We have an army aviation unit that wants its own eyes over the border: an unmanned fixed-wing aircraft that takes off and lands vertically from rough ground, then cruises at 110 km/h for ten hours. They have no runway, only a clearing, a truck with petrol, and a small generator for charging. It carries 18 kg: a steerable day and thermal camera with a range finder, and on some flights a 15 kg belly radar with four M6 screws on 150 x 100 mm. The camera has to see all the way round, and from straight down to at least 10 degrees above the horizon.

Take-off mass is capped at 150 kg. I'd like it at 105 kg dry with the camera on board. Ready to fly it gets a space 8.5 m wide and 3.3 m long, and on the truck no piece may be longer than 3.3 m. Allow for 3.8 g in gusts and turns, with a factor of 1.5 on top. It needs three minutes of hover per flight at full mass, and one dead motor, battery or fuse in the hover must not bring it down. Nothing that turns may come closer than 300 mm to the ground, because they land in grass. It flies in rain.

The crew should be able to change a lift battery in the field with a hex key, and make the aircraft safe from outside before they work on it. We'll build about twelve a year. It's a mid-priced product: spend where it buys flying time or safety, but any tooling has to pay for itself over a dozen aircraft. Processes and suppliers are up to you.

The designer's answer:

## What 150 kg asks for

The aircraft weighs 150 x 9.81 = 1,470 N. I assume a lift-to-drag ratio of 12, so cruise drag is about 123 N. At 30.6 m/s and a propeller efficiency of 0.7 that takes 5.4 kW. With 0.5 kW for the electrics and 0.6 kg/kWh, it burns about 3.5 kg of petrol an hour. These are estimates for flight test.

| Choice | Taken | Alternative | Why it loses |
|---|---|---|---|
| Cruise energy | petrol engine, pusher | batteries | 5.4 kW x 10 h = 54 kWh, or 270 kg at 200 Wh/kg |
| Lift | eight rotors in four stacked pairs | four single rotors | with one dead, three cannot balance the aircraft |
| | | eight rotors side by side | four of 864 mm in a row need 3.46 m |
| Stability | swept flying wing with tip fins | tail on booms | three chords behind the wing's neutral point is 3.39 m from the nose |
| Wing split | joints at the pod and 1.3 m out | one-piece halves | 3.8 m along the sweep, too long for the truck |
| Airframe | sheet metal, plywood, formed plastic | carbon laminate | lighter, but needs large moulds for twelve aircraft a year |

The last choice costs mass, and the final check shows how much.

## Hovering with a motor out

Each rotor carries 184 N in hover. If one stops, one rotor of the diagonally opposite pair is shut down too, and the other six give 245 N each. That totals 1,470 N and balances in roll, pitch and yaw. Each motor then needs 10 x 245 / 184 = 13.3 N·m, above its 10 rated but under its 16 peak, so the aircraft must land at once.

Each motor has its own 89 V, 4 Ah pack, fuse, arming key and controller. Hover draws about 55 A, so a pack lasts 4 / 55 x 60 = 4.4 minutes, or 3.5 at 80 % discharge. The packs lie in the booms, which keeps the heavy cables short. Each boom has five bays. The rearmost stays empty to hold the centre of gravity forward.

In plan the rotor discs clear the wing by about 200 mm.

## A wing that slides together

The 620 mm chord over 7.56 m gives 4.7 m², so cruise needs a lift coefficient of only 0.55. The 15.5° sweep puts the elevons behind the centre of gravity, and a reflexed section trims the wing without a tail.

Box spars slide into each other, and the skins are not counted in bending. At 3.8 g I estimate 2.7 kN·m at the end of the pod's joiner and 1.7 kN·m at the panel joint.

- Root spar, 34.9 x 73.0 x 1.4 mm: alone it would see 4.05 kN·m / 5,650 mm³ = 717 MPa at 1.5 times the load. That fails 7075-T6 at 570 MPa. A 1.52 mm cap on each flange brings it to 436 MPa.
- Mid spar, 31.8 x 69.9 x 1.4 mm: 2.55 kN·m / 5,000 mm³ = 510 MPa. This is the weakest place.

Spruce stringers divide the 0.38 mm skins into narrow strips. Plywood ribs hold the shape, with foam ribs between them.

## Hanging the pod under the joiners

Two 2.28 mm aluminium keels tie wing joiners, skids, tank, deck and firewall together, so the formed shells mainly keep the weather out. The shells round the tank are PET, which withstands petrol.

The 35 litre tank holds 26 kg. It touches only foam, because polyethylene swells in petrol. It goes in and out through the belly. Two bent hoops on runners carry the aircraft on the ground, clamped in saddles so that they need no holes.

## What each axis needs and gets

| Axis | Need | Available |
|---|---|---|
| Lift rotor | about 10 N·m in hover, 13.3 with one out | 10 rated, 16 peak |
| Pusher | 5.9 kW with generator | 16 N·m at 6,500 rpm = 10.9 kW |
| Elevon | about 3 N·m in cruise, at a hinge-moment coefficient of 0.25 | 5 x 41 / 28 = 7.3 N·m |
| Camera pan | about 0.02 kg·m² x 8 rad/s² = 0.16 N·m | 0.6 N·m |
| Camera tilt | about 0.01 kg·m² x 8 rad/s² + 0.05 N·m of seal drag = 0.13 N·m | 0.5 N·m |

The lift motors hover at their full rating. With the radar the centre of gravity lies about 60 mm ahead of the rotors' middle, so the front ones need about 10.6 N·m, or 14.1 with one out. This stays open until the maker's overload curve shows that the windings bear it; if they don't, larger motors are needed.

The camera's pan axis has a slip ring and turns endlessly. Tilt covers 110°, from straight down to 20° above the horizon. A brass weight balances the ball, so the tilt motor need not hold it up.

## Processes for a dozen aircraft

| Pieces | Material | Process and what it asks |
|---|---|---|
| Wing and elevon skins | 6061-T6, 0.38 and 0.3 mm | laser-cut and rolled; constant section along the span |
| Root and mid spars, caps | 7075-T6 | sawn tube, laser-cut strip |
| Main joiner | 7075-T6 | milled from plate |
| Ribs, pod frames | plywood; some wing ribs foam or aluminium | laser-cut flat |
| Pod shells, belly hatch; nose; fins | PET; polycarbonate | vacuum-formed; draft at the partings |
| Booms | 6061-T6, 0.91 mm | cut flat, rolled at the corners, one welded seam |
| Boom cones, hinge blocks, camera ball | PA12 | powder-printed; hollow, no tools |
| Motor mounts, deck, camera yoke | 5052-H32 | laser-cut and folded |
| Skid hoops | 7075-T6 tube | bent freshly quenched, then aged to T6 |
| Tank | HDPE, 3 mm | rotationally moulded |

Motors, rotors, engine, servos, batteries, most electronics, bearings and fasteners are bought.

## Wiring that survives one fault

A generator feeds an 800 W, 28 V bus with a buffer battery behind it. The load is about 14 A x 28 V = 390 W. Three CAN lines reach the lift controllers, servos and engine, and every lift controller and servo also has its own pulse line.

One stop switch on the nose's right side cuts the engine and both enable lines of the lift controllers. Either line alone keeps the rotors running, so one blown fuse does not stop them. The arming keys then isolate the packs. Further aft on the pod, whoever presses the switch would stand beside the front rotors while they are still armed. So it sits on the nose cover, 220 mm behind the tip. The front discs begin at 1,475 - 985 - 432 = 58 mm, so someone who stands ahead of them reaches only 162 mm past their front edge, and the hand stays about 560 mm from the nearest blade tip.

Plugs at the wing joints meet as the panels slide home. A steel bellows in each exhaust header takes the engine's sway on its rubber mounts.

## Building and servicing it

1. Join keels, frames and joiners, then fit the firewall and the loaded avionics deck.
2. Close the shells, lift in the tank, and fit the nose.
3. Fit camera, skids, engine and exhaust.
4. Slide on the root panels, bolt up the booms, then add outer panels and fins.

One M6 bolt through the spars retains each outer panel. A lift pack drops out under a hatch with four screws.

## Against the brief

| Target | Verdict |
|---|---|
| 105 kg dry | missed: about 124 kg |
| Ten hours | missed: about 7.5 h with the camera alone (26 / 3.5), about 3 h with the radar (11 / 3.5) |
| 150 kg at take-off | met by limiting fuel: 26 kg, or 11 kg with the radar |
| 110 km/h | to be tested; power is sufficient on paper |
| 18 kg payload, radar screws | met for mass and screws; trim with the radar to be tested |
| 8.5 x 3.3 m | met: 7.68 m over the tip lights, 2.91 m long |
| Pieces up to 3.3 m | met: outer panel about 3.1 m corner to corner, pod with engine 2.73 m |
| 3.8 g x 1.5 | to be proof-loaded; 510 of 570 MPa at the worst place |
| Three minutes of hover | to be tested; 3.5 expected, or about 3.2 from the front packs with the radar |
| One failure in hover | thrust suffices, but above the motors' continuous rating; a landing to be tested |
| 300 mm clearance | met: camera ball 350, pusher 379, lower rotors about 470 |
| Camera's view | missed aft: the travel suffices (endless pan, 20° above the horizon), but the pod hides the view above the horizon behind, and booms and skids hide parts of the rest. Will the unit turn the aircraft to look there, or does it want a second camera aft, which adds mass and eats into the static margin? |
| Rain | to be tested |
| Rough ground | to be drop-tested; a skid leg yields at about 3 kN, eight times its 368 N share of the weight |
| Charging from a small generator | not shown: the packs hold 8 x 89 V x 4 Ah = 2.8 kWh, and no charger is chosen yet. What power does the unit's generator give? |
| Battery change, making safe | met: four screws, with the lower front blade turned aside for the foremost pack; stop switch and keys are outside, and the switch is reached from ahead of the rotors |
| Mid price, twelve a year | not costed; quotes must also show whether the forming and tank moulds pay for themselves over twelve aircraft |

Three weak spots remain besides the mass. The static margin is thin: I estimate the centre of gravity 28 mm ahead of the neutral point, or 4.5 % of the chord. Weighing must confirm it before the first flight, and nose ballast correct it. The radar moves it about 90 mm forward, which elevons and front rotors must trim; the elevon angle for that is still to be calculated. The wing skins buckle from about 3.3 g, since their strips bear about 100 MPa and see 30 in level flight. The spars carry the bending alone, but the buckled skins' strength in torsion must be worked out before release; if it falls short, the stringers must stand closer. Recovering the missing hours would take a lighter, laminated airframe and a larger tank: ten hours need about 35 kg of petrol, and this tank holds 26. That leaves 150 - 35 = 115 kg for the dry aircraft, or 100 kg with the radar, so the laminate must save 9 or 24 kg, and 19 kg to reach the 105 asked. A mass estimate must first show that wing, pod, booms and fins can give up that much, and a layout that the larger tank fits near the centre of gravity, since the present one fills its bay. If so, will the buyer pay for the laminate's moulds, or accept the mass and the shorter flights? None of these changes is in the model yet: it still has a single camera, the sheet-metal airframe and the 35 litre tank.

design.py (build123d, millimetres) builds the pieces and their assembly, and ends with product, the parts list, where each made piece names the folder of its shop programs. Its other words: bodies: what moves as one, the first standing still; joins: how the copies of a body hold; joints: a tree, each at 0 in the pose drawn; loops: pins that close a linkage; cables: drawn only; order: each copy with the way it comes from, and how far; show: about six seconds of the product at work; yearly: how many are made in a year; spec: the ratings, loads, sizes and flows of such a product; drives: what moves each axis; tools: tool points with their payload; balances: it walks, flies, swims or balances. Part 1 of 6:

FILE: design.py
"""A swept flying wing with a pod, eight lift rotors on two booms and a petrol pusher.

x runs aft from the nose, z up from the floor; the left wing lies toward -y. side is -1 for left and 1 for right.
"""

import math
from bisect import bisect
from contextlib import contextmanager
from functools import cache
from itertools import pairwise

from build123d import *


SIDES = (-1, 1)
UP, AFT, RIGHT = Vector(0, 0, 1), Vector(1, 0, 0), Vector(0, 1, 0)
FLIP = Rot(180, 0, 0)
LOW = (Align.CENTER, Align.CENTER, Align.MIN)
BOND, FILLED_BOND = 0.15, 0.28  # glue lines: thin, and of filled resin
PARTING = 0.08  # what each of two formed halves gives up to their glue line
UNDER_BLADE = 0.03  # thinnest place of the glue under the blade antenna's flat foot
GAUGE_THIN, GAUGE, GAUGE_THICK = 1.21, 2.28, 3.04  # aluminium sheet
PLATE = 9.53
BEND_R = 4
EDGE_R, EDGE_SHARE = 0.3, 0.4  # sheet too large to tumble has its edges brushed round by hand: radius, and its greatest share of the thickness
CLEAR = {3: 3.4, 4: 4.5, 5: 5.5, 6: 6.6, 8: 9}  # clearance holes by thread
PITCH = {3: 0.5, 4: 0.7, 5: 0.8, 6: 1, 8: 1.25}
CLINCH, STANDOFF_D, RIVET_HOLE = {3: 4.2, 4: 5.4}, 4.2, 5.1  # holes for self-clinching nuts by thread, for standoffs, for rivets
PAD_T, PAD_GAP = 6, 4  # foam pads, free and fitted: they take up what the packs and the filler neck stray

# ---- Pod. Rows: x, half width, keel line, top line, fullness of the section (2 is an ellipse)
POD = [(0, 0, 690, 690, 2.3), (20, 44, 636, 766, 2.3), (65, 78, 612, 833, 2.5), (140, 110, 600, 884, 2.7), (200, 128, 586, 910, 2.9),
       (245, 139, 556, 926, 3.1), (290, 149, 520, 939, 3.3), (350, 159, 499, 951, 3.5), (490, 173, 484, 966, 3.9), (690, 180, 474, 966, 4),
       (900, 180, 468, 961, 4), (1200, 180, 466, 951, 4), (1570, 178, 466, 926, 4), (1800, 174, 466, 899, 4), (1970, 169, 467, 885, 4),
       (2080, 165, 470, 877, 4), (2200, 158, 535, 869, 4), (2230, 156, 558, 867, 4)]
POD_STATIONS = 36
POD_WIDEST = 690  # height of the widest line, where the nose cover parts from its tub
POD_DRAFT = math.tan(math.radians(3))  # at the partings
POD_WALL = 1.2
NOSE_TIP, NOSE_END, SHELL_START, POD_END = 1, 907.5, 908.5, 2200
SHELL_END = POD_END - 1  # short of the firewall's face, which carries the heat shield
WINDOW = [(16, -27, 12), (205, -62, 14), (205, 62, 14), (16, 27, 12)]  # seen from above
WINDOW_PANE, WINDOW_T = (212, 70, 736), 1.5  # the pane behind it: rear edge, half width, lower edge
VENT_X, VENT_Z, VENT_SIZE, VENT_FACE = 655, 780, (180, 90), 184
VENT_HOOD, VENT_SLOT, VENT_PITCH = (18, 30, 2), 5, 12  # the hood's reach, height and wall
VENT_RIM = 5  # the grille is hollow behind
VENT_HOLE_D, VENT_HOLE_PITCH = 40, 52
LUG_XS, LUG_SIZE, LUG_SCREW = (300, 520, 850), (24, 48), 12
WING_GAP = 3.5  # round the wing where it enters the shell
ROD_ANTENNA, NOSE_STUB, PITOT_X = (445, 60), (812, 0), 375
AIR_PROBE_X, AIR_PROBE_Z = 32, 718  # on the nose's left side
BLADE_X, TAIL_STUB = 1645, (1600, 75)
STUD_HOLE, COAX_HOLE, COAX_Y = 8.2, 8, 9
SWITCH_XS, SWITCH_Z = {"Master switch": 770, "Charge socket": 840}, 620  # on the tub's right side
STOP_AT = (220, 760)  # the kill switch, on the cover's right side: x and height, within reach from ahead of the front rotors
PANEL_THREAD, PANEL_HOLE, PANEL_NUT = (22, 1.5), 22.5, (27, 4)  # switches and sockets are fitted from behind, with a nut in front
FILLER, FILLER_WELL, FILLER_HOLE = (1480, -52), (44, 922), 60  # a well round the cap, which drains over the side: radius, floor
FUEL_OPENING, FUEL_LAP, FUEL_SCREW_Y, HATCH_WALL = (1410, 1550, -106, 106, 12), 12, 60, 2  # over the tank's fittings
FUEL_SLOT = 19.05  # the opening is a slot so deep, seen from the side
BELLY_OPENING, BELLY_HATCH = (1050, 1900, 491), (1020, 1930, 508.5)  # the tank goes in and out here: x from, x to, top
BELLY_WALL = 1.35
BELLY_SCREW_XS, BELLY_SCREW_Z, BELLY_END_SCREW = range(1080, 1861, 195), 499.5, (8, 45)  # along its sides; from its ends, and y
PAYLOAD_OPENING, PAYLOAD_LAP = (520, 720, -68, 68, 20), 8  # for the radar
PAYLOAD_BAR, PAYLOAD_XS, PAYLOAD_Y, PAYLOAD_Z = 12.7, (545, 695), 50, 524  # its mount: four M6, 150 x 100
SEAM_STRIP = (9, 14)  # behind the shells' seams: width, depth
DRAIN_XS, DRAIN_Y, DRAIN_D = (1008, 1945), 14, 6  # at the lowest place of each bay
SAMPLE_HOLE = 20  # drains the tank's bay, and lets a sampling cup reach the drain valve
BREATHER, BREATHER_D = (1590, 150), 6.4  # the tank's vent hose leaves the belly here
VENT_CREST = (1300, 936.5)  # on its way it is held higher than the filler's mouth, so that it cannot siphon

# ---- Inside the pod
KEEL_Y = 115  # inner face of each keel
KEEL_FACE = KEEL_Y + GAUGE
KEEL = [(305, 560), (450, 519, 200), (700, 498, 200), (900, 492), (1750, 492), (2095, 502, 40), (POD_END - GAUGE_THICK, 577), (POD_END - GAUGE_THICK, 839),
        (2130, 844, 20), (1860, 802, 60), (1393, 793, 20), (1015, 863, 20), (840, 680, 60), (305, 680, 8)]
KEEL_WINDOWS = [(385, 560, 570, 635), (625, 860, 560, 635), (940, 1012, 580, 730), (1215, 1465, 440, 520), (1535, 1735, 440, 520),
                (1945, 2135, 625, 780)]  # x from, x to, z from, z to
KEEL_BAYS, KEEL_BAY_Z, KEEL_STRAP = [(1120, 1325), (1355, 1595), (1625, 1830)], (545, 740), 16  # beside the tank, with crossed straps
LONGERON_ZS = (532, 752)  # tubes on each keel's outer face, with posts between them, keep it from buckling
LAP_Z = 610  # frames and keels are slotted into each other to this height
SLOT_PLAY = 0.1
NOSE_FRAME = (330, 6, 674.9, 545, 625)
SEAM_FRAME = (903.5, 9, None, 510, 915)
TANK_FRAME = (1040, 6, 800, 550, 740)
REAR_FRAME = (1904.6, 6, None, 510, 850)
FRAME_WINDOW = 150
SEAM_BOND, SEAM_RELIEF = 0.2, (176.5, 30)  # round the seam frame, which is eased where cover and tub meet: y, half height
# The tank touches nothing but foam. The gaps take its scatter of 1 % and its swelling of 2 % in petrol.
TANK_GAP, TANK_END_GAP = 8, 19
TANK_PAD, TANK_PAD_T, SIDE_PAD_XS = (170, 15), 12, (1105, 1845)  # over, under and beside it
END_PAD, END_PAD_Y = (170, 26, 20, 30), 85  # length, free depth, width, lead-in
TANK_X, TANK_Z = (sum(TANK_FRAME[:2]) + TANK_END_GAP, REAR_FRAME[0] - TANK_END_GAP), (522, 764)
TANK_HALF, TANK_R, TANK_WALL = KEEL_Y - TANK_GAP, 22, 3
FILL_Z = 746  # the filler tube ends here: 35 litres lie under it, and 1.6 more between it and the vent stay air
WAIST_XS, WAIST = (1333, 1617), (40, 14, 58)  # two waists break the fuel's surge: half their length outside and inside, half width
SUMP_X, SUMP = 1420, (34, 26, 14)  # gathers water over the drain valve: radius at the floor and at its bottom, depth
TOWER_TOP, TOWER_R, TOWER_HOLE = FILLER_WELL[1] - HATCH_WALL - PAD_GAP, (46, 43, 6), 50  # filler neck: radius at foot and top, rounding
FILLER_TUBE, FILLER_FLANGE = (44, 40), (56, 2)  # outside and bore; it hangs in a grommet
FITTING_XS, FITTING_Y, FITTING_HOLE = {"Fuel vent": 1432, "Fuel sender": 1480, "Fuel outlet": 1528}, 66, 16  # on top, under the hatch
BEARER, BEARER_XS, BEARER_L = (15.875, 0.9), (1220, 1710), 244  # square tubes over the tank
FLOOR_BEARER, FLOOR_BEARER_T, FLOOR_BEARER_XS = (44, 19, 28), 1.9, (1180, 1500, 1770)  # channels under it: width, depth, width of their tabs
FLOOR_Z, FLOOR_SCREW = TANK_Z[0] - TANK_GAP, (7, 12)  # their top; their screws beside the middle and under the top
CLEAT_LEG, CLEAT_T, CLEAT_L, CLEAT_BOLT, CLEAT_RIVETS = 38.1, 6.35, 44, 22, (25, 11)  # each rear one lifts 1.9 kN at 3.8 g
FIREWALL_HOLES = [(60, 790), (-60, 790), (0, 600), (0, 800)]  # generator, engine harness, fuel line and starter
GROMMET_D, GROMMET_LIP = 16, 2
ACCESS, ACCESS_PLATE = (-56, 56, 632, 762), (-72, 72, 618, 777)  # hand hole in the firewall and its plate, in y and z
ACCESS_SCREWS = [(side * 64, z) for side in SIDES for z in (626, 769)]
# Cables pass the curtain between the avionics and the fuel bay side by side: y and diameter
CURTAIN_Z, CURTAIN_T, CURTAIN_LAP = 812, 1.5, 10
LANES = {"Left boom": (-56, 5), "Left wing": (-44, 6), "Engine": (0, 5), "Starter": (10, 8), "Generator": (21, 7), "Blade antenna": (30, 3), "Stub antenna": (36, 3),
         "Fuel sender": (42, 3), "Right wing": (51, 6), "Right boom": (62, 5)}
DECK_Z, DECK_T, DECK_X, DECK_NOSE, DECK_FLANGE = 675, 1.9, (345, 890), (88, 59), 28
BEAM_X, BEAM_Y = (112, 620), 50  # two tubes under the deck carry the turret
DECK_SCREWS, DECK_SCREW_Z = (400, 835), 657
DECK_TOP = DECK_Z + DECK_T
DECK_WINDOWS = [(140, 0, 62, 24), (290, 0, 50, 60), (480, 0, 190, 22), (760, 0, 170, 22), (691, 64, 116, 56), (696, -64, 76, 56), (798, -64, 76, 56),
                *((x, side * 79, 68, 32) for x in (410, 545) for side in SIDES)]  # place and size
UNITS = {"Radio": ((410, -62), (110, 78, 32)), "Transponder": ((545, -62), (100, 66, 26)), "Mission computer": ((410, 62), (110, 84, 42)),
         "Generator controller": ((545, 62), (110, 78, 38)), "Buffer battery": ((691, 62), (170, 80, 46)),
         "Starter battery": ((275, 68), (100, 56, 46)), "Starter relay": ((275, -68), (84, 52, 32))}  # place on the deck, size
UNIT_EAR, UNIT_FOOT = 12, 3  # the flange by which each unit is screwed on
WALL_UNITS = {"Engine controller": ((0, 745), (110, 64, 28)), "Fuel pump": ((0, 655), (96, 44, 40))}  # on the access plate
PILOT_AT, PILOT_SIZE, PILOT_BASE, PILOT_HOLES, DAMPER = (828, 62), (92, 64, 30), 12, (72, 44), (10, 10)  # autopilot
CAMERA_X, CAMERA_RISE, CAMERA_HOLES, CAMERA_SIZE = 228, 124, 22, (34, 40)  # pilot's camera behind the nose window
CAMERA_STAND = (-20, 10, 38)  # front face and heel from its screws, width
BOARD_AT, BOARD_SIZE, BOARD_HOLES, BOARD_RISE = (745, -62), (220, 84, 1.6), (105, 74), 10
# The board's sockets: x and poles, but x and y for the two bus plugs. Sockets with the same number of poles have the same pins, so no plug can do harm in a wrong one
PLUG_ROW, BUS_PLUGS = 26, {"Generator controller": (-98, 14), "Master switch": (-98, -14)}
UPPER_PLUGS = {"Generator signal": (-72, 4), "Radio": (-54, 4), "Mission computer": (-36, 4), "Transponder": (-18, 4), "Payload": (18, 4), "Autopilot": (78, 24)}
LOWER_PLUGS = {"Left boom": (-72, 10), "Left wing": (-48, 12), "Turret": (-27, 2), "Kill switch": (0, 16), "Engine": (30, 8), "Right wing": (54, 12), "Right boom": (81, 10)}
BOARD_PLUGS = BUS_PLUGS | {name: (x, side * PLUG_ROW) for side, row in zip(SIDES, (LOWER_PLUGS, UPPER_PLUGS)) for name, (x, _) in row.items()}

# ---- Skids
SKID_XS, SKID_TOP, SKID_FLAT, SKID_R, SKID_TURN = (970, 2065), 445, 120, 250, 76
HOOP_D, HOOP_WALL, RUNNER_D, RUNNER_WALL, RUNNER_OVER = 38.1, 2.2, 31.75, 1.2, 40  # a leg yields at 3 kN, 8 times its share of the weight
TEE_D, TEE_HEEL, TEE_FLOOR, TEE_TOP, TEE_R = 47.625, 23, 24, 68, 12  # measured from the runner's axis
POST_Y, POST_D, POST_HOLE, POST_BORE, POST_HEAD = 80, 31.75, 33, 22, 10
SKID_BAR, SKID_BAR_Z, SKID_BAR_WINDOW = (66.675, PLATE), 516, (116, 26)
# Each post ends in a saddle, whose cap clamps the hoop, so that the hoop has no holes
SADDLE, SKID_CAP, SKID_SLIT, SKID_BOLT_X = (66.675, 38.1, 20), (25.4, 25.4), 2, 25
SKID_SLOPE = math.radians(90 - SKID_TURN)
RUNNER_Z = (TEE_HEEL - TEE_R) * math.cos(SKID_SLOPE) + (TEE_D / 2 - TEE_R) * math.sin(SKID_SLOPE) + TEE_R
KNEE = (SKID_FLAT + SKID_R * math.cos(SKID_SLOPE), SKID_TOP - SKID_R * (1 - math.sin(SKID_SLOPE)))
LEG = (KNEE[1] - RUNNER_Z) / math.cos(SKID_SLOPE)
RUNNER_Y = KNEE[0] + LEG * math.sin(SKID_SLOPE)
RUNNER_L = SKID_XS[1] - SKID_XS[0] + 2 * RUNNER_OVER
POST_L = SKID_BAR_Z - SKID_TOP - SKID_SLIT / 2

# ---- Wing: one flat plane, x along the chord from the apex, y along the span
INCIDENCE, SWEEP, CHORD = 10.5, 15.5, 620
WING = Pos(885, 0, 904) * Rot(0, INCIDENCE, 0)
RAKE, SWEEP_COS = math.tan(math.radians(SWEEP)), math.cos(math.radians(SWEEP))
SWEEP_SIN = RAKE * SWEEP_COS
# The section's corners, with their radii square to the sweep. Its tail is reflexed (Cm0 +0.025), which trims a wing without a tailplane
UPPER_FOIL = [(CHORD, 22), (482, 31, 150), (364, 54, 900), (183, 71, 560), (67, 53, 225), (16, 27, 70), (0, 8, 19), (0, -9, 15), (18, -20.5, 40)]
LOWER_FOIL = [(57, -31, 60), (482, -11, 150), (CHORD, 18)]
SQUARE_FOIL = [(x * SWEEP_COS, *rest) for x, *rest in UPPER_FOIL + LOWER_FOIL]
SKIN, SKIN_LAP = 0.38, (27, 43)
SKIN_STEP = SKIN + BOND  # the lower skin lies so far inside the upper one
ROOT_Y, JOINT_Y, PANEL, SEAM = 120, 1300, 1240, 0.5  # where the wing parts
TIP_Y, TIP_RIB_T = JOINT_Y + 2 * PANEL, 6.35
SHROUD = 470  # the outer skins end here, over the elevons' noses
NOSE_AT, MAIN_AT, REAR_AT = (0, 0), (180, 20.2), (428, 13.5)  # leading edge and spars: along the chord, above it
# Spars: width, depth, wall, from y, to y. They slide into each other, and bear 1.5 times 3.8 g without the skins.
ROOT_SPAR = (34.925, 73.025, 1.4, 135, JOINT_Y - SEAM)
SPAR_CAP = (1.52, 178, 1046)  # doubles each of its flanges, from the joiner to past the mid spar's end: gauge, from y, to y
CAPPED_SPAR = (ROOT_SPAR[0], ROOT_SPAR[1] + 2 * (BOND + SPAR_CAP[0]))
MID_SPAR = (31.75, 69.85, 1.4, 980, JOINT_Y + PANEL - SEAM)
TIP_SPAR = (28.575, 66.675, 0.8, 2340, TIP_Y + TIP_RIB_T - SEAM)
ROOT_REAR_SPAR = (20.637, 38.1, 1.4, 135, JOINT_Y - SEAM)  # joiner and stub have 2 of play along the chord: the main spar alone locates a panel
REAR_STUB = (15.875, 34.925, 1.4, JOINT_Y - 90, JOINT_Y + 90)
REAR_SPAR = (18, 0.61, JOINT_Y + 3, TIP_Y - 3)  # a channel that closes the outer panel's box: flange, gauge, from y, to y
REAR_WEB = REAR_STUB[0] / 2 + BOND + REAR_SPAR[1]  # its back, behind the rear spars' line
TRAILING_STRIP, STRIP_SET = 20, (-1.3, 0, 0.3)  # closes the trailing edges: its width, and how it is set into a root panel
MAIN_JOINER, REAR_JOINER = (31.75, 69.85, 340), (15.875, 34.925, 215)  # width, depth, reach along y
JOINER_R = 70  # at the apex
JOINER_HOLES = {MAIN_JOINER: {36: (26,), 40: (315,), 42: (67, 120, 167, 214), 46: (262,)},
                REAR_JOINER: {22: (36, 66, 122, 154, 186)}}  # their y, by diameter
SPAR_HOLE_D, REAR_SPAR_HOLES = 38.1, (25, range(270, 1000, 40))  # two in each bay of the outer spars; a row in the root's rear spar
SPAR_BOLT_YS, BOLT_PORTS = (290, 1215), (13, 22)  # ports in the upper and the lower skin
RIB_T = 4
END_RIB = RIB_T / 2 + PARTING  # ribs lie face to face where two skins meet
ROOT_RIB_YS, PANEL_RIB_YS = (195, 337, 479, 763, JOINT_Y - 3), (END_RIB, 298, 595, 770, PANEL - END_RIB)
FOAM_RIB_T = 5  # rigid foam holds the stringers between the ribs
ROOT_FOAM_YS, PANEL_FOAM_YS = (621, 905, 1043), (150, 446, 926, 1082)
RIB_WINDOWS = [[(48, -6, 10), (142, -11, 10), (142, 48, 10), (48, 26, 10)], [(216, -8, 10), (400, 1, 10), (400, 30, 10), (216, 50, 10)]]
FOAM_RIB_HOLES = [(66, 9, 38), (122, 17, 50), (238, 21, 52), (302, 19.5, 44), (358, 17.5, 34)]  # x, z, diameter
# Spruce stringers part each skin into strips that are too narrow to buckle: 25 wide at the crown, they bear about 100 MPa, and see 30 in level flight.
# Their places, square to the sweep, on the upper (True) and the lower skin
STRINGER = (3, 8)
STRINGERS = {"inner": {True: (45, 78, 107, 135, 195, 222, 249, 276, 305, 334, 364, 394), False: (70, 116, 205, 247, 290, 335, 385)},
             "outer": {True: (78, 135, 222, 276, 334), False: (70, 247, 335)}}
STRINGERS["root"] = {True: (45, 78, 107, 135, 197, 222, 249, 276, 305, 334, 364, 394, 434, 478, 526), False: (*STRINGERS["inner"][False], 450, 505)}
SERVO_STRINGERS = (290, 335)  # on the lower skin these stop at the ribs beside a servo
STRINGER_YS = {"Root top": (ROOT_RIB_YS[0] - 1, ROOT_RIB_YS[-1] + 1), "Root bottom": (ROOT_RIB_YS[0] - 1, ROOT_FOAM_YS[-1] + 2), "Panel": (1, PANEL - 1),
               "Inboard": (1, PANEL_RIB_YS[2] + 1), "Outboard": (PANEL_RIB_YS[3] - 1, PANEL - 1)}  # from y, to y
# A plywood web, halved into the ribs, bonds each skin to the main spar: its place square to the sweep, and for each its spar, from y, to y
SPAR_WEB_AT = 162
SPAR_WEBS = {"root": (CAPPED_SPAR, 310, ROOT_FOAM_YS[-1] - 4), "inner": (MID_SPAR, 5, PANEL - 5), "outer": (TIP_SPAR, 5, PANEL - 5)}
TORQUE_RIB_Y, TORQUE_RIB_X, TORQUE_RIB_T = 183, (140, 456), 6.35  # takes the pod's weight from the rear spar to the main one
TORQUE_RIB_HOLES = [(243, 19.5, 46), (303, 18, 42), (361, 16, 34)]
RIB_TAIL = 590
TIP_RIB_WINDOWS = [[(76, -18, 10), (152, -17, 10), (152, 54, 10), (76, 42, 10)], [(252, -14, 10), (468, -1, 8), (468, 23, 8), (364, 43, 60), (252, 54, 10)],
                   [(500, 3, 4), (556, 14, 3), (556, 21, 3), (500, 24, 4)]]
PORT_AT, PORT_SIZE = (262, 1225), (66, 20)  # inspection port over the wing's plug, under a flap
WING_LANE = ROOT_SPAR[0] / 2 + 34  # cables and plugs lie so far behind the main spar
DOCK, DOCK_FOOT, DOCK_NOSE = (24, 48, 28), 20, (16, 12, 20)  # blind-mate plugs, which meet as a panel slides home
DOCK_YS = (130, JOINT_Y + WING_LANE * SWEEP_SIN)  # where they meet, on the main spar

# ---- Elevons, in the plane square to their hinge
HINGE_AT = (482, 10)
ELEVON_R, ELEVON_TAIL, ELEVON_FLANK, ELEVON_RISE, ELEVON_RANGE = 20.6, 133, 8, 4.3, 20  # at neutral it follows the reflex
ELEVON_SKIN, ELEVON_LAP = 0.3, (220, 258)  # the skins lap between these angles of the nose
ELEVON_STEP = ELEVON_SKIN + BOND
ELEVON_START, ELEVON_L, ELEVON_GAP = 50, 1186, 1.5
REST_W, REST_HALF, REST_REACH, REST_FOOT, REST_SLOT = 8, 18, 5, (4, 30), 11  # a fork that steadies the elevon's middle
ELEVON_RIBS, HORN_AT = (4, 170, 335, 500, 785, 915, 1050, ELEVON_L - 4), 650  # along the elevon
TORQUE_TUBE, PLUG_L, PLUG_RIM = (25.4, 0.5), 20, 2
BUSH, HINGE_SHOULDER = (8, 10, 12, 15, 1), 16  # bore, outside, length, flange and its thickness
BLOCK_WALL, BLOCK_SOLID, BLOCK_FOOT = 1.6, 16, 3  # the hinge blocks are hollow, but for the bush's wall, which ends so far behind the hinge, and a foot
HORN, ARM, LINK_PIN, LINK_BORE, HORN_NOTCH = 41, 28, 4, 4.03, (26, 9)
SERVO_X, SERVO_BOX, SERVO_HOLES = -135, (-48, 16, 8, 70, 30), [(-40, 16), (8, 62)]
HATCH, HATCH_LEDGE, HATCH_SLOT = (-64, 38, -22, 86), 11, (50, 7)  # from the servo's axis; y runs inboard
RING_RIM = 9  # round the windows in the hatch ring's ends
HATCH_SCREWS = [(x, y) for x in (HATCH[0] + 6, HATCH[1] - 6) for y in (HATCH[2] + 6, HATCH[3] - 6)]
FORK = (8, 16, 24)  # DIN 71752 G4x16: across, pin to root, pin to end

# ---- Tip fins, from the wing's leading edge; symmetric about their own axis
FIN = [(-17, 0, 25), (490, -421, 170), (935, -378, 5), (617, 0, 15), (935, 378, 5), (490, 421, 170)]
FIN_AXIS, FIN_SKIN = 9, 0.9
FIN_OUTER, FIN_INNER = (19, (90, 50, 160)), (9, (30, 30, 90))  # depth; width of the rounding at leading edge, tip and trailing edge
FIN_SCREWS, FIN_PORT = [(60, 0), (236, 18), (236, -18), (485, 0)], 14
FIN_PLATE = [(40, 0, 8), (80, -30, 10), (500, -30, 10), (500, 30, 10), (80, 30, 10)]  # under the screws' heads
CORE_T, CORE_INSET = 13, (80, 48, 125)  # two layers of rigid foam tie the shells together
CORE_SLOT, CORE_WEB, CORE_SLANT, CORE_SPINE = 45, 7, 45, 30  # slots run out along each half, from a solid spine of this half width
FIN_SLEEVE = (12, 0.91)  # the screws clamp the plate on these, and not on the shell
LIGHT_AT, LIGHT_SIZE, LIGHT_HOLE, CORE_HOLE = (355, 0), (150, 44, 26), 10, 24
LIGHT_STEM = (9, 38)  # carries the light's socket through the fin

# ---- Booms, from their middle
BOOM_X, BOOM_Y, BOOM_Z = 1475, 1100, 660
BOOM, BOOM_HALF = (101.6, 139.7, 24.5, 0.91), 1065
STATION, STATION_FRAMES = 985, 40
BAY, END_BAY = 350, 750  # five bays, each with a hatch in the boom's underside
BAY_XS = (-END_BAY, -BAY, 0, BAY, END_BAY)
PYLON_FRAME = BAY / 2
FRAME_XS = [PYLON_FRAME, STATION - STATION_FRAMES, STATION + STATION_FRAMES]
BOOM_PLAY = (FILLED_BOND, 1.5)  # beside and over the frames, which slide in on the floor
BOOM_SCREW_Z, BOOM_FRAME_TAP, BOOM_CABLE_HOLE = 20, 12, 22
BOOM_FRAME_WINDOW = [(38, 27, 3), (44.5, 34, 3), (44.5, 62.5, 21)]  # a quarter of it: the rim is wide only at the screws
MOUNT_L, MOUNT_TOP, MOUNT_FOOT, MOUNT_WINDOW = 110, 82, 1, (-28, 28, 12, 62, 8)
LEAD_BUSH, LEAD_BUSH_SLIT = (18, 28, 2), 6  # bore, collar and its thickness
MOUNT_TAB, SENSOR_Z = (100, 30, 58), 44  # the park sensor's tab: reach, width, height
MOTOR_D, MOTOR_H, MOTOR_PCD, ROTOR_PCD, ROTOR_PILOT = 156, 83, 60, 31, 10
ROTOR_HUB = (46, 14)
LIFT_BLADE = [(12, 30, 12, 0), (32, 32, 11, 6), (65, 46, 8, 20), (115, 66, 6, 22), (185, 70, 5, 16), (270, 58, 4, 11), (355, 43, 3, 8.5),
              (410, 28, 2.4, 7), (432, 10, 1.4, 6)]  # radius, chord, thickness, twist
CONE_START, CONE_SLEEVE, CONE_WALL, CONE_SCREW = 1042, 23, 1.4, 12
CONE = [(0, 108, 146, 28), (35, 112, 152, 34), (80, 114, 156, 42), (125, 112, 154, 46), (165, 102, 140, 45), (197, 82, 112, 37), (220, 52, 72, 23),
        (233, 18, 26, 8)]  # from its rim: width, depth, corner
ESC_X, ESC_Y, ESC_SIZE, ESC_HOLES, ESC_WINDOW = 88, 46, (108, 54, 26), 92, (72, 30)
PACK, PACK_PLUG, PACK_PLUG_X = (280, 44, 96), (20, 30, 10), 105  # 24 cells of 4 Ah, with a plug on top
LINER_T = 1  # a pack stands on the rubber liner of its hatch
PACK_TOP = PACK[2] + LINER_T - BOOM[1] / 2
PACK_OPENING, PACK_HATCH, PACK_SCREWS = (284, 51, 3.5), (330, 58, 12), (304, 24)
PACK_SOCKET, PACK_PAD = (28, 38), (14, 40)
CRADLE_WALL, CRADLE_HALF, CRADLE_REACH, CRADLE_PLAY, CRADLE_LEAD = 2, 24.5, 17, (1, 0.5), 8  # play at the pack's end and side
CRADLE_WINDOWS = [(-19, 19, 36, 60, 6), (-15, 15, -50, 18, 8)]
# The bay of each motor's pack, by end and level. The last bay stays empty: that holds the centre of gravity ahead of the
# wing's neutral point, with or without fuel and payload.
PACK_BAYS = dict(zip(((-1, 1), (-1, -1), (1, -1), (1, 1)), BAY_XS))
# Each motor has its own arming socket, on the boom's inboard side: its distance from the middle, by the motor's level
ARMING_XS, ARMING_D, ARMING_SCREWS, ARMING_BOX = {-1: 300, 1: 410}, 36.5, 60, (96, 44, 23)
ARMING_THREAD, ARMING_PLUG = (36, 1.5, 12), (26, 10)  # the key's ring: thread, pitch, length; its plug, round four 6 mm contacts, and how deep it goes
PYLON, PYLON_FOOT, PYLON_PLAY, PYLON_T = (400, 848), 626, 4, GAUGE  # along the wing's x; lower edge
PYLON_ARCH = (PYLON_FRAME - 24, 698)  # between the legs that are screwed to the boom: half its length, top
RAMP, RAMP_WALL, RAMP_FOOT = [(-165, 130), (-125, 196), (-85, 246), (-45, 282), (-2, 303)], 1.2, 700  # under the wing's plane, nose
RAMP_SADDLE = 150

# ---- Engine and exhaust
ENGINE = Pos(2480, 0, 760)
STARTER = (-90, -14, 76, 22)  # on the crankcase: x from, x to, height of its axis, radius
ENGINE_LUGS, LUG_FACE, LUG_T = (-65, 60), -105, 8  # heights of the four lugs
ISOLATOR, ENGINE_POST_D, ENGINE_POST_TAP = (25, 20), 22.225, 20
ENGINE_POST_NECK = (16, 40, 50)  # it is turned down toward the engine: diameter, and where the cone to it starts and ends
# Cushioned clips hold what passes the generator's bell: by lead, its post (side, lug) and the way from the post to the lead
POST_CLIPS, POST_CLIP_X = {"Generator": (1, 1, -90), "Petrol": (1, 0, -90), "Starter": (-1, 1, 45)}, 2295
CLIP_BORE, CLIP_WALL, CLIP_W, LEAD_R = 8, 1.6, 12, 37  # the generator's lead leaves the stator's back at this radius
ENGINE_POST_Y = KEEL_Y - CLEAT_BOLT
ENGINE_POST_L = ENGINE.position.X + LUG_FACE - ISOLATOR[1] - POD_END
PORT_Y, PORT_Z, PORT_SCREWS, FLANGE = 62, 62, 46, (36, 62, 4.76)
PUSHER_AT, PUSHER_HUB, PUSHER_PCD, PUSHER_PILOT = 160, (66, 26), 40, 14
PUSHER_BLADE = [(16, 44, 22, 0), (42, 44, 20, 12), (80, 52, 14, 38), (135, 64, 10, 32), (200, 64, 7.5, 24), (275, 54, 5.5, 18), (340, 38, 3.6, 15),
                (368, 26, 2.6, 14), (381, 10, 1.6, 13)]
SPINNER = [(3.3, 22), (27, 22), (27, 0), (33, 0), (33, 26, 44), (14, 58, 14), (5.5, 60), (5.5, 30), (3.3, 30)]  # radius, length
SILENCER_AT, SILENCER_RISE, SILENCER = (2265, 925), 4, (69.85, 1.2, 325)
PIPE_D, PIPE_WALL, HEADER_R, HEADER_GAP = 25.4, 1.2, 50, 2
# A bellows in each header takes the engine's 6 mm of sway on its mounts; it bears 11. The cans turn a little in their mesh.
BELLOWS, BELLOWS_CUFFS = (34, 6.4, 10), (22, 4, 8)  # outside, pitch, folds; the cuff in the clamp, the other before and over the header
TAIL_STRAIGHT, TAIL_R, TAIL_TURN = 38, 76, 25  # turned outward, away from the antennas and the fuel cap
SILENCER_R, SILENCER_BORE = SILENCER[0] / 2, SILENCER[0] / 2 - SILENCER[1] - 0.05
OUTLET_CONE = [(11.5, 72), (11.5, 69), (14, 69), (32.2, 12), (32.2, -6), (SILENCER_BORE, -6), (SILENCER_BORE, 0), (SILENCER_R, 0), (SILENCER_R, 12), (15.5, 72),
               (15.5, 82), (12.75, 82), (12.75, 72)]
INLET_CAP = [(11, 46), (11, 18), (32.2, 8), (32.2, -6), (SILENCER_BORE, -6), (SILENCER_BORE, 0), (SILENCER_R, 0), (SILENCER_R, 10), (PIPE_D / 2, 21), (PIPE_D / 2, 46)]
INLET_L, OUTLET_SEAT = INLET_CAP[0][1], OUTLET_CONE[0][1]
STAND_AT, STAND_HOLE, STAND_R, STAND_FOOT = 305, 78, 48, (56, 32)
STAND_SCREW, STAND_NUT_BED = (16, 18), 0.45  # beside the middle and ahead of the upright; the resin under their nutplates
REAR_STAND_ZS = (872, 815)  # its kink, and the end of its leg on the firewall
SHOE_T, SHOE_RIM = 5, 2  # under the stand's foot
SHIELD_HALF, SHIELD_DROP, SHIELD_TABS = 95, 47, (32, 66)  # midway between cans and pod: its tabs' widths
SHIELD_SCREW_Y, SHIELD_SCREW_ZS = 20, (825, 850)  # hold shield and rear stand to the firewall

# ---- Turret, from the centre of its ball; it looks down
TURRET = Pos(140, 0, 460)
BALL_R, BALL_SIDE, BALL_FACE, BALL_WALL, BALL_HOLE = 110, 72, 89, 2.5, 64
BALL_SCREWS = (144, 60)
SEAL_D, SEAL_T, GASKET_T, GASKET_GAP = 72, 0.5, 1, 0.8  # lip washers on the tilt axis, and a gasket between the ball's halves
SEAL_GRIP = 0.25  # each lip is so much smaller than what it runs on; it is thin and greased, so that it drags little
GYRO_AT, GYRO_SIZE = (-3, 8), (24, 24, 10)
# A brass weight balances the sights about the tilt axis. It is set along its bolt, and the bolt along a slot, until the ball rests anywhere.
WEIGHT, WEIGHT_AT, WEIGHT_SLOT = (38.1, 25, 5), (-34, -26, 58.5), 10  # diameter, height, chamfer; its foot; the slot's travel
SIGHTS = {"Day": ((-31, 8), 44), "Thermal": ((29, 8), 52), "Range": ((-2, -37), 20)}  # windows: place, diameter
PANE_T, PANE_LAP = 2, 3
CRADLE_Z, CRADLE_Y, CRADLE_W, CRADLE_EAR, AXIS_HOLE = 32, 56, 116, 30, 14
YOKE_Y, YOKE_Z, YOKE_SHOULDER, YOKE_W, YOKE_SCREWS = 77, 120, 35, 50, (30, 44)
CHEEK_Y, CHEEK_SCREWS, YOKE_CABLE = 74, [(-15, 36), (15, 36)], (54, 7)
TILT_PCD, HUB_PCD, TRUNNION_PCD = 40, 37, 30
TILT_BEARING, PAN_BEARING = (17, 26, 5), (25, 37, 7)  # 6803 and 6805
HUB = [(11.5, 0), (23, 0), (23, 13), (13.3, 13), (12.995, 12.7), (12.995, 8), (11.5, 8)]  # seat for a 6803, 0.01 tight
# The tilt motor's own bearings locate the ball, and the 6803 floats. Its inner ring stands still under the ball's weight, so the
# trunnion slides into it by hand, greased, and its shoulder stays 0.5 clear.
TRUNNION = [(5.5, 3), (5.5, -17), (8, -17), (8.485, -16), (8.485, -10.5), (10, -10.5), (10, 0), (20, 0), (20, 3)]  # seat 17 f7
PAN_Z, PAN_D, PAN_PCD, PAN_HOLE = 591, 76.2, 68, 82
PAN_ISOLATOR = (15, 10)  # four carry the turret under the deck
PAN_L = DECK_Z - PAN_ISOLATOR[1] - GAUGE - PAN_Z
PAN_HOUSING = [(16.75, 0), (PAN_D / 2 - 0.5, 0), (PAN_D / 2, 0.5), (PAN_D / 2, PAN_L), (30.5, PAN_L), (30, PAN_L - 0.5), (30, 26), (26, 26), (26, 17.5), (19, 17.5),
               (18.49, 17), (18.49, 3), (16.75, 3)]  # seat for two 6805, 0.02 tight
PAN_FLANGE = TURRET.position.Z + YOKE_Z + GAUGE_THICK - PAN_Z
PAN_RELIEF = 9.2
PAN_SHAFT = [(6, PAN_FLANGE), (PAN_D / 2, PAN_FLANGE), (PAN_D / 2, -1), (14.25, -1), (14.25, 3), (12.505, 3), (12.505, 16), (12, 16.5), (11, 16.5), (11, 44), (PAN_RELIEF, 44), (PAN_RELIEF, 46),
             (10, 46.8), (10, 57), (9, 58), (6, 58)]  # seat 25 k5
PAN_THREAD = (20, 1, 46, 58)  # for the KM4 lock nut
PAN_SPACER = [(11.05, 0), (14.25, 0), (14.25, 9), (11.05, 9)]
SLIP_RING_D, PAN_LEAD = 16, (24, 6)  # the leads of motor and encoder, opposite each other: radius and hole
ENCODER_HEAD = (18.5, 29.95, 5, 120)  # a sector, which leaves the stator's lead its way: radii, height, angle


# ---- Sketch helpers
def roundings(corners):
    """For each corner (x, y) or (x, y, radius): where its rounding starts, the corner, where it ends, and its half angle."""
    points, runs = [Vector(c[0], c[1]) for c in corners], []
    for k, (corner, point) in enumerate(zip(corners, points)):
        back, on = (points[k - 1] - point).normalized(), (points[(k + 1) % len(points)] - point).normalized()
        half = math.radians(back.get_angle(on)) / 2
        cut = corner[2] / math.tan(half) if len(corner) > 2 else 0
        runs.append((point + back * cut, point, point + on * cut, half))
    return runs


def outline(corners, stretch=1):
    """A face through corners, rounded where they have a radius; stretch draws it out along x."""
    runs, edges = [(*(Vector(point.X * stretch, point.Y) for point in run[:3]), run[3]) for run in roundings(corners)], []
    for (start, corner, end, half), following in zip(runs, runs[1:] + runs[:1]):
        if (end - start).length > 1e-6:
            edges.append(Edge.make_tangent_arc(start, corner - start, end) if stretch == 1 else Edge.make_bezier(start, corner, end, weights=[1, math.sin(half), 1]))
        if (following[0] - end).length > 1e-6:
            edges.append(Edge.make_line(end, following[0]))
    face = Face(Wire(edges))
    return face if face.normal_at().Z > 0 else -face


def inset(corners, by):
    """Anticlockwise corners moved inward; by is one distance, or one for each edge that leaves a corner."""
    by = by if isinstance(by, list) else [by] * len(corners)
    points, moved = [Vector(c[0], c[1]) for c in corners], []
    for k, (corner, point) in enumerate(zip(corners, points)):
        before, after = (point - points[k - 1]).normalized(), (points[(k + 1) % len(points)] - point).normalized()
        turn = before.cross(after).Z
        spot = point + (after * by[k - 1] - before * by[k]) / turn
        moved.append((spot.X, spot.Y, *(max(r - min(by[k - 1], by[k]) * math.copysign(1, turn), 0.5) for r in corner[2:])))
    return moved


def oblong(x0, x1, y0, y1, radius=0):
    return outline([(x, y, radius) for x, y in ((x0, y0), (x1, y0), (x1, y1), (x0, y1))])


def strip(corners, thickness):
    """The section of a bent sheet: corners of its outside, anticlockwise. A corner without a radius is bent on the brake."""
    bent = [corners[0], *((*c, BEND_R + thickness)[:3] for c in corners[1:-1]), corners[-1]]
    ends = [Vector(*a) + UP.cross((Vector(*c[:2]) - Vector(*b[:2])).normalized()) * thickness for a, b, c in ((corners[0], *corners[:2]), (corners[-1], *corners[-2:]))]
    inner = inset([(*corners[0], 1), *bent[1:-1], (*corners[-1], 1)], thickness)[1:-1]
    return outline([*bent, (ends[1].X, ends[1].Y), *inner[::-1], (ends[0].X, ends[0].Y)])


def circle_of(pcd, count, first=0):
    return [(pcd / 2 * math.cos(math.radians(first + 360 * k / count)), pcd / 2 * math.sin(math.radians(first + 360 * k / count))) for k in range(count)]


def corners_of(length, width):
    return [(i * length / 2, k * width / 2) for i in SIDES for k in SIDES]


def facing(point, way):
    """A place at point whose z points along way."""
    return Plane(origin=point, z_dir=way).location


def way_of(place, axis=UP):
    return (place * Pos(axis)).position - place.position


def turned(corners):
    """A solid of revolution about z; corners are (radius, z)."""
    with BuildPart() as part:
        with BuildSketch(Plane.XZ):
            add(outline(corners))
        revolve(axis=Axis.Z)
    return part.part


def tube(d, bore, length):
    return turned([(bore / 2, 0), (d / 2, 0), (d / 2, length), (bore / 2, length)])


def mirrored(shape):
    with BuildPart() as part:
        mirror(shape, about=Plane.XZ)
    return part.part


def dressed(sheet, thickness, below=math.inf):
    """A cut sheet with its edges rounded, or those below a height. Screw holes and the edges across its thickness stay as cut."""
    normals = {}
    with BuildPart() as part:
        add(sheet)
        for face in part.faces():
            for edge in face.edges():
                normals.setdefault(edge, []).append(face.normal_at(edge @ 0.5))
        sharp = [edge for edge, sides in normals.items() if sides[0].get_angle(sides[-1]) > 45 and edge.center().Z < below]
        holes = [edge for edge in sharp if edge.is_closed and edge.length < math.pi * CLEAR[8]]
        fillet([edge for edge in sharp if edge.length > 1.1 * thickness and edge not in holes], min(EDGE_R, EDGE_SHARE * thickness))
    return part.part


# ---- The pod's surface
def pod_row(x):
    """Half width, keel line, top line and fullness at x, on curves through the rows that never overshoot."""
    us, u = [math.sqrt(row[0]) for row in POD], math.sqrt(x)
    k = min(bisect(us, u), len(us) - 1)
    step, sizes = us[k] - us[k - 1], []
    t = (u - us[k - 1]) / step
    for column in list(zip(*POD))[1:]:
        rates = [(b - a) / (v - w) for a, b, w, v in zip(column, column[1:], us, us[1:])]
        slopes = [rates[0], *(2 * p * q / (p + q) if p * q > 0 else 0 for p, q in zip(rates, rates[1:])), rates[-1]]
        sizes.append((1 - t) ** 2 * ((1 + 2 * t) * column[k - 1] + t * step * slopes[k - 1]) + t * t * ((3 - 2 * t) * column[k] + (t - 1) * step * slopes[k]))
    return sizes


def pod_point(x, turn):
    """The skin at x; turn is 0 on the right side and 90 on top."""
    half, low, high, full = pod_row(x)
    across, rise = math.cos(math.radians(turn)), math.sin(math.radians(turn))
    reach = (abs(across) ** full + abs(rise) ** full) ** (-1 / full)
    across, rise, height = across * reach, rise * reach, high - POD_WIDEST if rise > 0 else POD_WIDEST - low
    return Vector(x, across * (half - POD_DRAFT * height * abs(rise)), POD_WIDEST + rise * (height - POD_DRAFT * half * abs(across)))


def pod_normal(x, turn):
    return (pod_point(x, turn + 0.01) - pod_point(x, turn - 0.01)).cross(pod_point(x + 0.05, turn) - pod_point(x - 0.05, turn)).normalized()


def pod_inside(x, turn, wall):
    """The point at x that lies wall under the skin."""
    at = max(x - wall, NOSE_TIP)
    for _ in range(3 if wall else 0):
        at = max(x + wall * pod_normal(at, turn).X, NOSE_TIP)
    point = pod_point(at, turn) - pod_normal(at, turn) * wall
    return Vector(x, point.Y, point.Z)


def on_pod(x, y=None, z=None, way=1):
    """The place on the skin, z outward, that has this y (way: 1 on top, -1 below) or this z (way: the side)."""
    low, high = (0, 180 * way) if z is None else (90 - 180 * (way > 0) + 180 * (way < 0), 90)
    for _ in range(30):
        turn = (low + high) / 2
        point = pod_point(x, turn)
        low, high = (turn, high) if (point.Y > y if z is None else point.Z < z) else (low, turn)
    normal = pod_normal(x, turn)
    return Plane(origin=point, x_dir=AFT - normal * normal.X, z_dir=normal).location


def pod_arc(x, wall, middle, short=0):
    """Half the section at x, round the turn middle; its ends stop short of the parting."""
    points = [pod_inside(x, middle - 90 + 7.5 * k, wall) for k in range(25)]
    ways = [(pod_point(x, turn + 0.5) - pod_point(x, turn)).normalized() for turn in (middle - 90, middle + 89.5)]
    for end in (0, -1):
        points[end] += ways[end] * short / ways[end].dot(RIGHT.rotate(Axis.X, middle))
    return Edge.make_spline(points, [ways[0] * (points[1] - points[0]).length, ways[1] * (points[-1] - points[-2]).length], parameters=list(range(25)), scale=False)


@cache
def pod_body(start, end, middle, wall=0, skirt=0):
    """Half the pod between two stations, wall under its skin; skirt carries it on past the parting and the open ends."""
    shares = [k / POD_STATIONS - 0.7 * math.sin(math.tau * k / POD_STATIONS) / math.tau for k in range(1, POD_STATIONS)]  # closer at the ends
    first, sections = start + wall if start == NOSE_TIP else start - skirt, []
    stations = [(math.sqrt(start) + (math.sqrt(end) - math.sqrt(start)) * share) ** 2 for share in shares]
    for x in (first, *(x for x in stations if x > first + 0.4), end + skirt):
        arc = pod_arc(x, wall, middle, -1 if skirt else PARTING)
        rim = [arc @ 1, arc @ 1 + (arc % 1) * skirt, arc @ 0 - (arc % 0) * skirt, arc @ 0] if skirt else [arc @ 1, arc @ 0]
        sections.append(Wire([arc, *(Edge.make_line(a, b) for a, b in zip(rim, rim[1:]))]))
    return Solid.make_loft(sections)


def nose_room(middle, wall=POD_WALL):
    return pod_body(NOSE_TIP, NOSE_END, middle, wall, 6)


def shell_room():
    return pod_body(SHELL_START, POD_END, 0, POD_WALL, 6)


def pod_section(x0, x1, gap=BOND):
    """What fits inside the shells from x0 to x1, drawn in y and z."""
    x = min((x0, x1), key=lambda at: pod_row(at)[0] + pod_row(at)[2] - pod_row(at)[1])
    return Face(Wire([Plane.YZ.offset(x).to_local_coords(pod_arc(x, POD_WALL + gap, middle)) for middle in (0, 180)]))


# ---- The wing's surface and places on it
def lining(corners, wall, thickness=0):
    """What fits wall inside corners that are drawn square to the sweep, for a rib of this thickness in the line of flight."""
    ways = [(Vector(*b[:2]) - Vector(*a[:2])).normalized() for a, b in zip(corners, corners[1:] + corners[:1])]
    return outline(inset(corners, [wall + SWEEP_SIN * thickness / 2 * abs(way.Y) for way in ways]), 1 / SWEEP_COS)


def foil(wall=0):
    return lining(SQUARE_FOIL, wall)


def foil_at(x, upper, section=None):
    """Height and slope of the section's upper or lower side."""
    hits = [(point, edge) for edge in (section or foil()).edges() for point in edge.find_intersection_points(Axis((x, 0, 0), (0, 1, 0)))]
    point, edge = sorted(hits, key=lambda hit: hit[0].Y)[-upper]
    way = edge.tangent_at(point)
    return point.Y, way.Y / way.X


def swept(section, start, end):
    """A section in x and z, carried along the right wing from one y to another."""
    return Solid.extrude(Pos(RAKE * start, start, 0) * (Plane.XZ * section), Vector(RAKE, 1, 0) * (end - start))


def rib_place(side, y):
    return WING * Pos(RAKE * y, side * y, 0)


def spar_place(side, at, y):
    """On a swept line of the wing: x aft and square to it, y along it."""
    return rib_place(side, y) * Pos(at[0], 0, at[1]) * Rot(0, 0, -side * SWEEP)

def rib_section(thickness):
    """What fits inside the skins, for a rib square to the span."""
    return Pos(0, SKIN_STEP / 2) * lining(SQUARE_FOIL, 1.5 * SKIN_STEP, thickness)


def skin_line(upper, end):
    """Corners of a skin's outside, square to the sweep, as far as end along the chord. The upper one wraps the nose."""
    def between(a, b, x):
        return x * SWEEP_COS, a[1] + (b[1] - a[1]) * (x * SWEEP_COS - a[0]) / (b[0] - a[0])

    line = SQUARE_FOIL[len(UPPER_FOIL)::-1] if upper else inset(SQUARE_FOIL, SKIN_STEP)[len(UPPER_FOIL) - 1:]
    line[0] = between(*line[:2], SKIN_LAP[upper])
    if end < CHORD:
        line[-2:] = [between(*line[-3:-1], end)]
    return line[::-1] if upper else line


@cache
def channel_line(flange):
    """Corners of the rear spar's outside, square to the sweep: its flanges point ahead and lie on both skins."""
    web = REAR_AT[0] * SWEEP_COS + REAR_WEB
    return [(x, foil_at(x / SWEEP_COS, upper, rib_section(0))[0]) for x, upper in ((web - flange, False), (web, False), (web, True), (web - flange, True))]


def spar_window(at, spar, thickness):
    half = spar[0] / 2 / SWEEP_COS + RAKE * thickness / 2 + SLOT_PLAY
    return oblong(at[0] - half, at[0] + half, at[1] - spar[1] / 2 - SLOT_PLAY, at[1] + spar[1] / 2 + SLOT_PLAY)


def wing_opening():
    """Where the right wing passes through the shell, drawn in x and z."""
    corners = []
    for x, z, *radius in inset(SQUARE_FOIL, -WING_GAP):
        y = 150
        for _ in range(4):
            point = (WING * Pos(RAKE * y + x / SWEEP_COS, 0, z)).position
            y = max(on_pod(point.X, z=min(point.Z, pod_row(point.X)[2] - 20)).position.Y, 130)
        corners.append((point.X, point.Z, 0.8 * radius[0] if radius else WING_GAP))
    return outline(corners)


def fin_body(depth, widths, wall, skirt=0):
    """One side of a tip fin: a flat top that rolls down to its plan all round. wall is 0 for the outside and FIN_SKIN for the inside."""
    cover, room, levels = FIN_SKIN - wall, depth - FIN_SKIN, []
    for share, height, out in ((0, 0, cover), (0, 0.55 * room + 1.35 * cover, cover), (0.45, room + cover, 0), (1, room + cover, 0)):
        drawn = inset(FIN, [FIN_SKIN + share * (w - FIN_SKIN) - out for w in (*widths, *widths[::-1])])
        levels.append((height, [(x, y, min(max(r, 3.8 + out), 170) if k != 3 else 15 - out) for k, (x, y, r) in enumerate(drawn)]))
    nets = [[[p + UP * height for p in run[:3]] for run in roundings(corners)] for height, corners in levels]
    faces = [Pos(0, 0, height) * outline(corners) for height, corners in (levels[0], levels[-1])]
    for k, (*_, half) in enumerate(roundings(FIN)):
        faces.append(Face.make_bezier_surface([net[k] for net in nets], [[1, math.sin(half), 1]] * 4))
        faces.append(Face.make_bezier_surface([[net[k - 1][2], net[k][0]] for net in nets]))
    body = Solid(Shell(faces)).fix()
    return body + Solid.extrude(faces[0], -UP * skirt) if skirt else body


# ---- Pod
def silencer_place(side):
    """z points forward along the can, x up."""
    return Pos(SILENCER_AT[0], side * PORT_Y, SILENCER_AT[1]) * Rot(0, SILENCER_RISE - 90, 0)


STAND_MIDDLE = STAND_AT + STAND_FOOT[1] / 2  # of the front stand's foot
STAND_DROP = (silencer_place(0).inverse() * on_pod((silencer_place(0) * Pos(-60, 0, STAND_MIDDLE)).position.X, 0)).position.X + SHOE_T
STAND_SCREWS = {side: silencer_place(0) * Pos(STAND_DROP, side * STAND_SCREW[0], STAND_AT + STAND_SCREW[1]) * Rot(0, 90, 0) for side in SIDES}  # under the foot
STAND_SINK = SHOE_T + STAND_SCREW[0] * POD_DRAFT  # from there down to the shell
ROD_PLACES = [on_pod(ROD_ANTENNA[0], y=side * ROD_ANTENNA[1]) for side in SIDES]
NOSE_STUB_PLACE, PITOT_PLACE = on_pod(*NOSE_STUB), on_pod(PITOT_X, 0)
SHORT_STUB_PLACE, AIR_PROBE_PLACE = on_pod(ROD_ANTENNA[0], 0), on_pod(AIR_PROBE_X, z=AIR_PROBE_Z, way=-1)
BLADE_PLACE, TAIL_STUB_PLACE = on_pod(BLADE_X, 0), on_pod(*TAIL_STUB)
LUG_PLACES = [on_pod(x, z=POD_WIDEST + LUG_SCREW, way=side) for side in SIDES for x in LUG_XS]
SWITCH_PLACES = {name: on_pod(x, z=SWITCH_Z) for name, x in SWITCH_XS.items()}
STOP_PLACE = on_pod(STOP_AT[0], z=STOP_AT[1])
# Holes in the shells: the place where each enters, by diameter
COVER_HOLES = {STUD_HOLE: [*ROD_PLACES, NOSE_STUB_PLACE, SHORT_STUB_PLACE, AIR_PROBE_PLACE], COAX_HOLE: [PITOT_PLACE], CLEAR[4]: LUG_PLACES, PANEL_HOLE: [STOP_PLACE],
               VENT_HOLE_D: [on_pod(VENT_X + k * VENT_HOLE_PITCH, z=VENT_Z, way=side) for side in SIDES for k in (-1, 0, 1)]}
TUB_HOLES = {PANEL_HOLE: [*SWITCH_PLACES.values()]}
FUEL_SCREWS = {side: [on_pod(x, y=side * FUEL_SCREW_Y) for x in (FUEL_OPENING[0] - FUEL_LAP / 2, FUEL_OPENING[1] + FUEL_LAP / 2)] for side in SIDES}
BELLY_SCREWS = {side: [*(on_pod(x - end * BELLY_END_SCREW[0], y=side * BELLY_END_SCREW[1], way=-1) for x, end in zip(BELLY_HATCH, SIDES)),
                       *(on_pod(x, z=BELLY_SCREW_Z, way=side) for x in BELLY_SCREW_XS)] for side in SIDES}
BELLY_HOLES = {CLEAR[4]: [place * Pos(0, 0, BOND + BELLY_WALL) for side in SIDES for place in BELLY_SCREWS[side]],
               SAMPLE_HOLE: [Pos(on_pod(SUMP_X, 0, way=-1).position) * FLIP * Pos(0, 0, BOND + BELLY_WALL)]}
SHELL_HOLES = {side: {POST_HOLE: [facing(on_pod(x, y=side * POST_Y, way=-1).position, -UP) for x in SKID_XS],
                      CLEAR[4]: [*FUEL_SCREWS[side], *BELLY_SCREWS[side], STAND_SCREWS[side] * Pos(0, 0, -STAND_SINK)],
                      DRAIN_D: [on_pod(x, y=side * DRAIN_Y, way=-1) for x in DRAIN_XS]} for side in SIDES}
SHELL_HOLES[1] |= {STUD_HOLE: [TAIL_STUB_PLACE], COAX_HOLE: [on_pod(BLADE_X, COAX_Y)], BREATHER_D: [on_pod(*BREATHER, way=-1)]}
SHELL_DRILL = 16  # depth that clears the curved wall
FUEL_SLOT_ENDS = [Vector(x, on_pod(x, FUEL_OPENING[3]).position.Z + FUEL_SLOT / 2) for x in (FUEL_OPENING[0] + FUEL_SLOT / 2, FUEL_OPENING[1] - FUEL_SLOT / 2)]


@cache
def make_nose_cover():
    with BuildPart() as part:
        add(pod_body(NOSE_TIP, NOSE_END, 90))
        add(nose_room(90), mode=Mode.SUBTRACT)
        extrude(Pos(0, 0, POD_WIDEST + 20) * outline(WINDOW), 300, mode=Mode.SUBTRACT)
        for d, places in COVER_HOLES.items():
            with Locations(*places):
                Hole(d / 2, SHELL_DRILL)
    return part.part


@cache
def make_nose_tub():
    with BuildPart() as part:
        add(pod_body(NOSE_TIP, NOSE_END, 270))
        add(nose_room(270), mode=Mode.SUBTRACT)
        with Locations(TURRET * Pos(0, 0, BALL_R)):
            Hole(PAN_HOLE / 2, 80)
        extrude(Pos(0, 0, POD_WIDEST - 100) * oblong(*PAYLOAD_OPENING), 200, -UP, mode=Mode.SUBTRACT)
        with Locations(*SWITCH_PLACES.values()):
            Hole(PANEL_HOLE / 2, SHELL_DRILL)
    return part.part


@cache
def bare_shell():
    with BuildPart() as part:
        add(pod_body(SHELL_START, SHELL_END, 0))
        add(shell_room(), mode=Mode.SUBTRACT)
        extrude(Plane.XZ.offset(-90) * wing_opening(), 120, RIGHT, mode=Mode.SUBTRACT)
        with BuildSketch(Plane.XZ.offset(1)):
            SlotCenterPoint((FUEL_SLOT_ENDS[0] + FUEL_SLOT_ENDS[1]) / 2, FUEL_SLOT_ENDS[0], FUEL_SLOT)
        extrude(amount=-FUEL_OPENING[3] - 10, mode=Mode.SUBTRACT)
        extrude(Plane.XZ.offset(1) * oblong(*BELLY_OPENING[:2], SKID_TOP, BELLY_OPENING[2], FUEL_SLOT / 2), KEEL_Y + 20, RIGHT, mode=Mode.SUBTRACT)
    return part.part.fix()


def pod_shell(side):
    with BuildPart() as part:
        add(bare_shell() if side > 0 else mirrored(bare_shell()))
        for d, places in SHELL_HOLES[side].items():
            with Locations(*places):
                Hole(d / 2, SHELL_DRILL)
    return part.part


@cache
def make_left_shell():
    return pod_shell(-1)


@cache
def make_right_shell():
    return pod_shell(1)


def grown(opening, by):
    x0, x1, y0, y1, radius = opening
    return oblong(x0 - by, x1 + by, y0 - by, y1 + by, radius + by)


def skin_patch(opening, lap, middle, wall):
    """The pod round an opening in its top or its belly, wall under its skin."""
    return pod_body(opening[0] - 2 * lap, opening[1] + 2 * lap, middle, wall) & Solid.extrude(grown(opening, lap), UP * 1000)


@cache
def make_fuel_hatch():
    """Lies on the pod's back. Its well is sealed to the filler neck, so that spilt fuel runs off outside."""
    radius, floor = FILLER_WELL
    with BuildPart() as room:
        add(skin_patch(FUEL_OPENING, FUEL_LAP + 1, 90, -BOND))
        with Locations((*FILLER, floor - HATCH_WALL)):
            Cylinder(radius + HATCH_WALL, 30, align=LOW, mode=Mode.SUBTRACT)
    with BuildPart() as part:
        add(skin_patch(FUEL_OPENING, FUEL_LAP, 90, -BOND - HATCH_WALL))
        add(room.part, mode=Mode.SUBTRACT)
        split(bisect_by=Plane.XY.offset(POD_WIDEST + 100))
        with Locations((*FILLER, floor)):
            Cylinder(radius, 30, align=LOW, mode=Mode.SUBTRACT)
            Hole(FILLER_HOLE / 2, 10)
        with Locations(*FUEL_SCREWS[-1], *FUEL_SCREWS[1]):
            Hole(CLEAR[4] / 2, 10)
    return part.part


@cache
def make_neck_seal():
    return tube(2 * (TOWER_R[1] - TOWER_R[2]), FILLER_HOLE, PAD_T)


def belly_room():
    return pod_body(*BELLY_HATCH[:2], 270, -BOND, 6)


@cache
def make_belly_hatch():
    """Laps over both shells, under the tank."""
    with BuildPart() as part:
        add(pod_body(*BELLY_HATCH[:2], 270, -BOND - BELLY_WALL))
        split(bisect_by=Plane.XY.offset(BELLY_HATCH[2]), keep=Keep.BOTTOM)
        add(belly_room(), mode=Mode.SUBTRACT)
        for d, places in BELLY_HOLES.items():
            with Locations(*places):
                Hole(d / 2, SHELL_DRILL)
    return part.part


PAYLOAD_SCREWS = [(x, side * PAYLOAD_Y) for x in PAYLOAD_XS for side in SIDES]
PAYLOAD_POST = (16, 12, 4)  # outside, bore, floor


@cache
def make_payload_hatch():
    """Closes the belly while no radar is fitted, and hangs on the radar's four threads."""
    outside, bore, floor = PAYLOAD_POST
    with BuildPart() as room:
        add(skin_patch(PAYLOAD_OPENING, PAYLOAD_LAP + 1, 270, -BOND))
        with Locations(*(Pos(*spot, PAYLOAD_Z) * FLIP for spot in PAYLOAD_SCREWS)):
            Cylinder(outside / 2, 100, align=LOW, mode=Mode.SUBTRACT)
    with BuildPart() as part:
        add(skin_patch(PAYLOAD_OPENING, PAYLOAD_LAP, 270, -BOND - HATCH_WALL))
        add(room.part, mode=Mode.SUBTRACT)
        split(bisect_by=Plane.XY.offset(POD_WIDEST - 100), keep=Keep.BOTTOM)
        with Locations(*(Pos(*spot, PAYLOAD_Z - floor) * FLIP for spot in PAYLOAD_SCREWS)):
            CounterBoreHole(CLEAR[6] / 2, bore / 2, 0.01, 100)
    return part.part
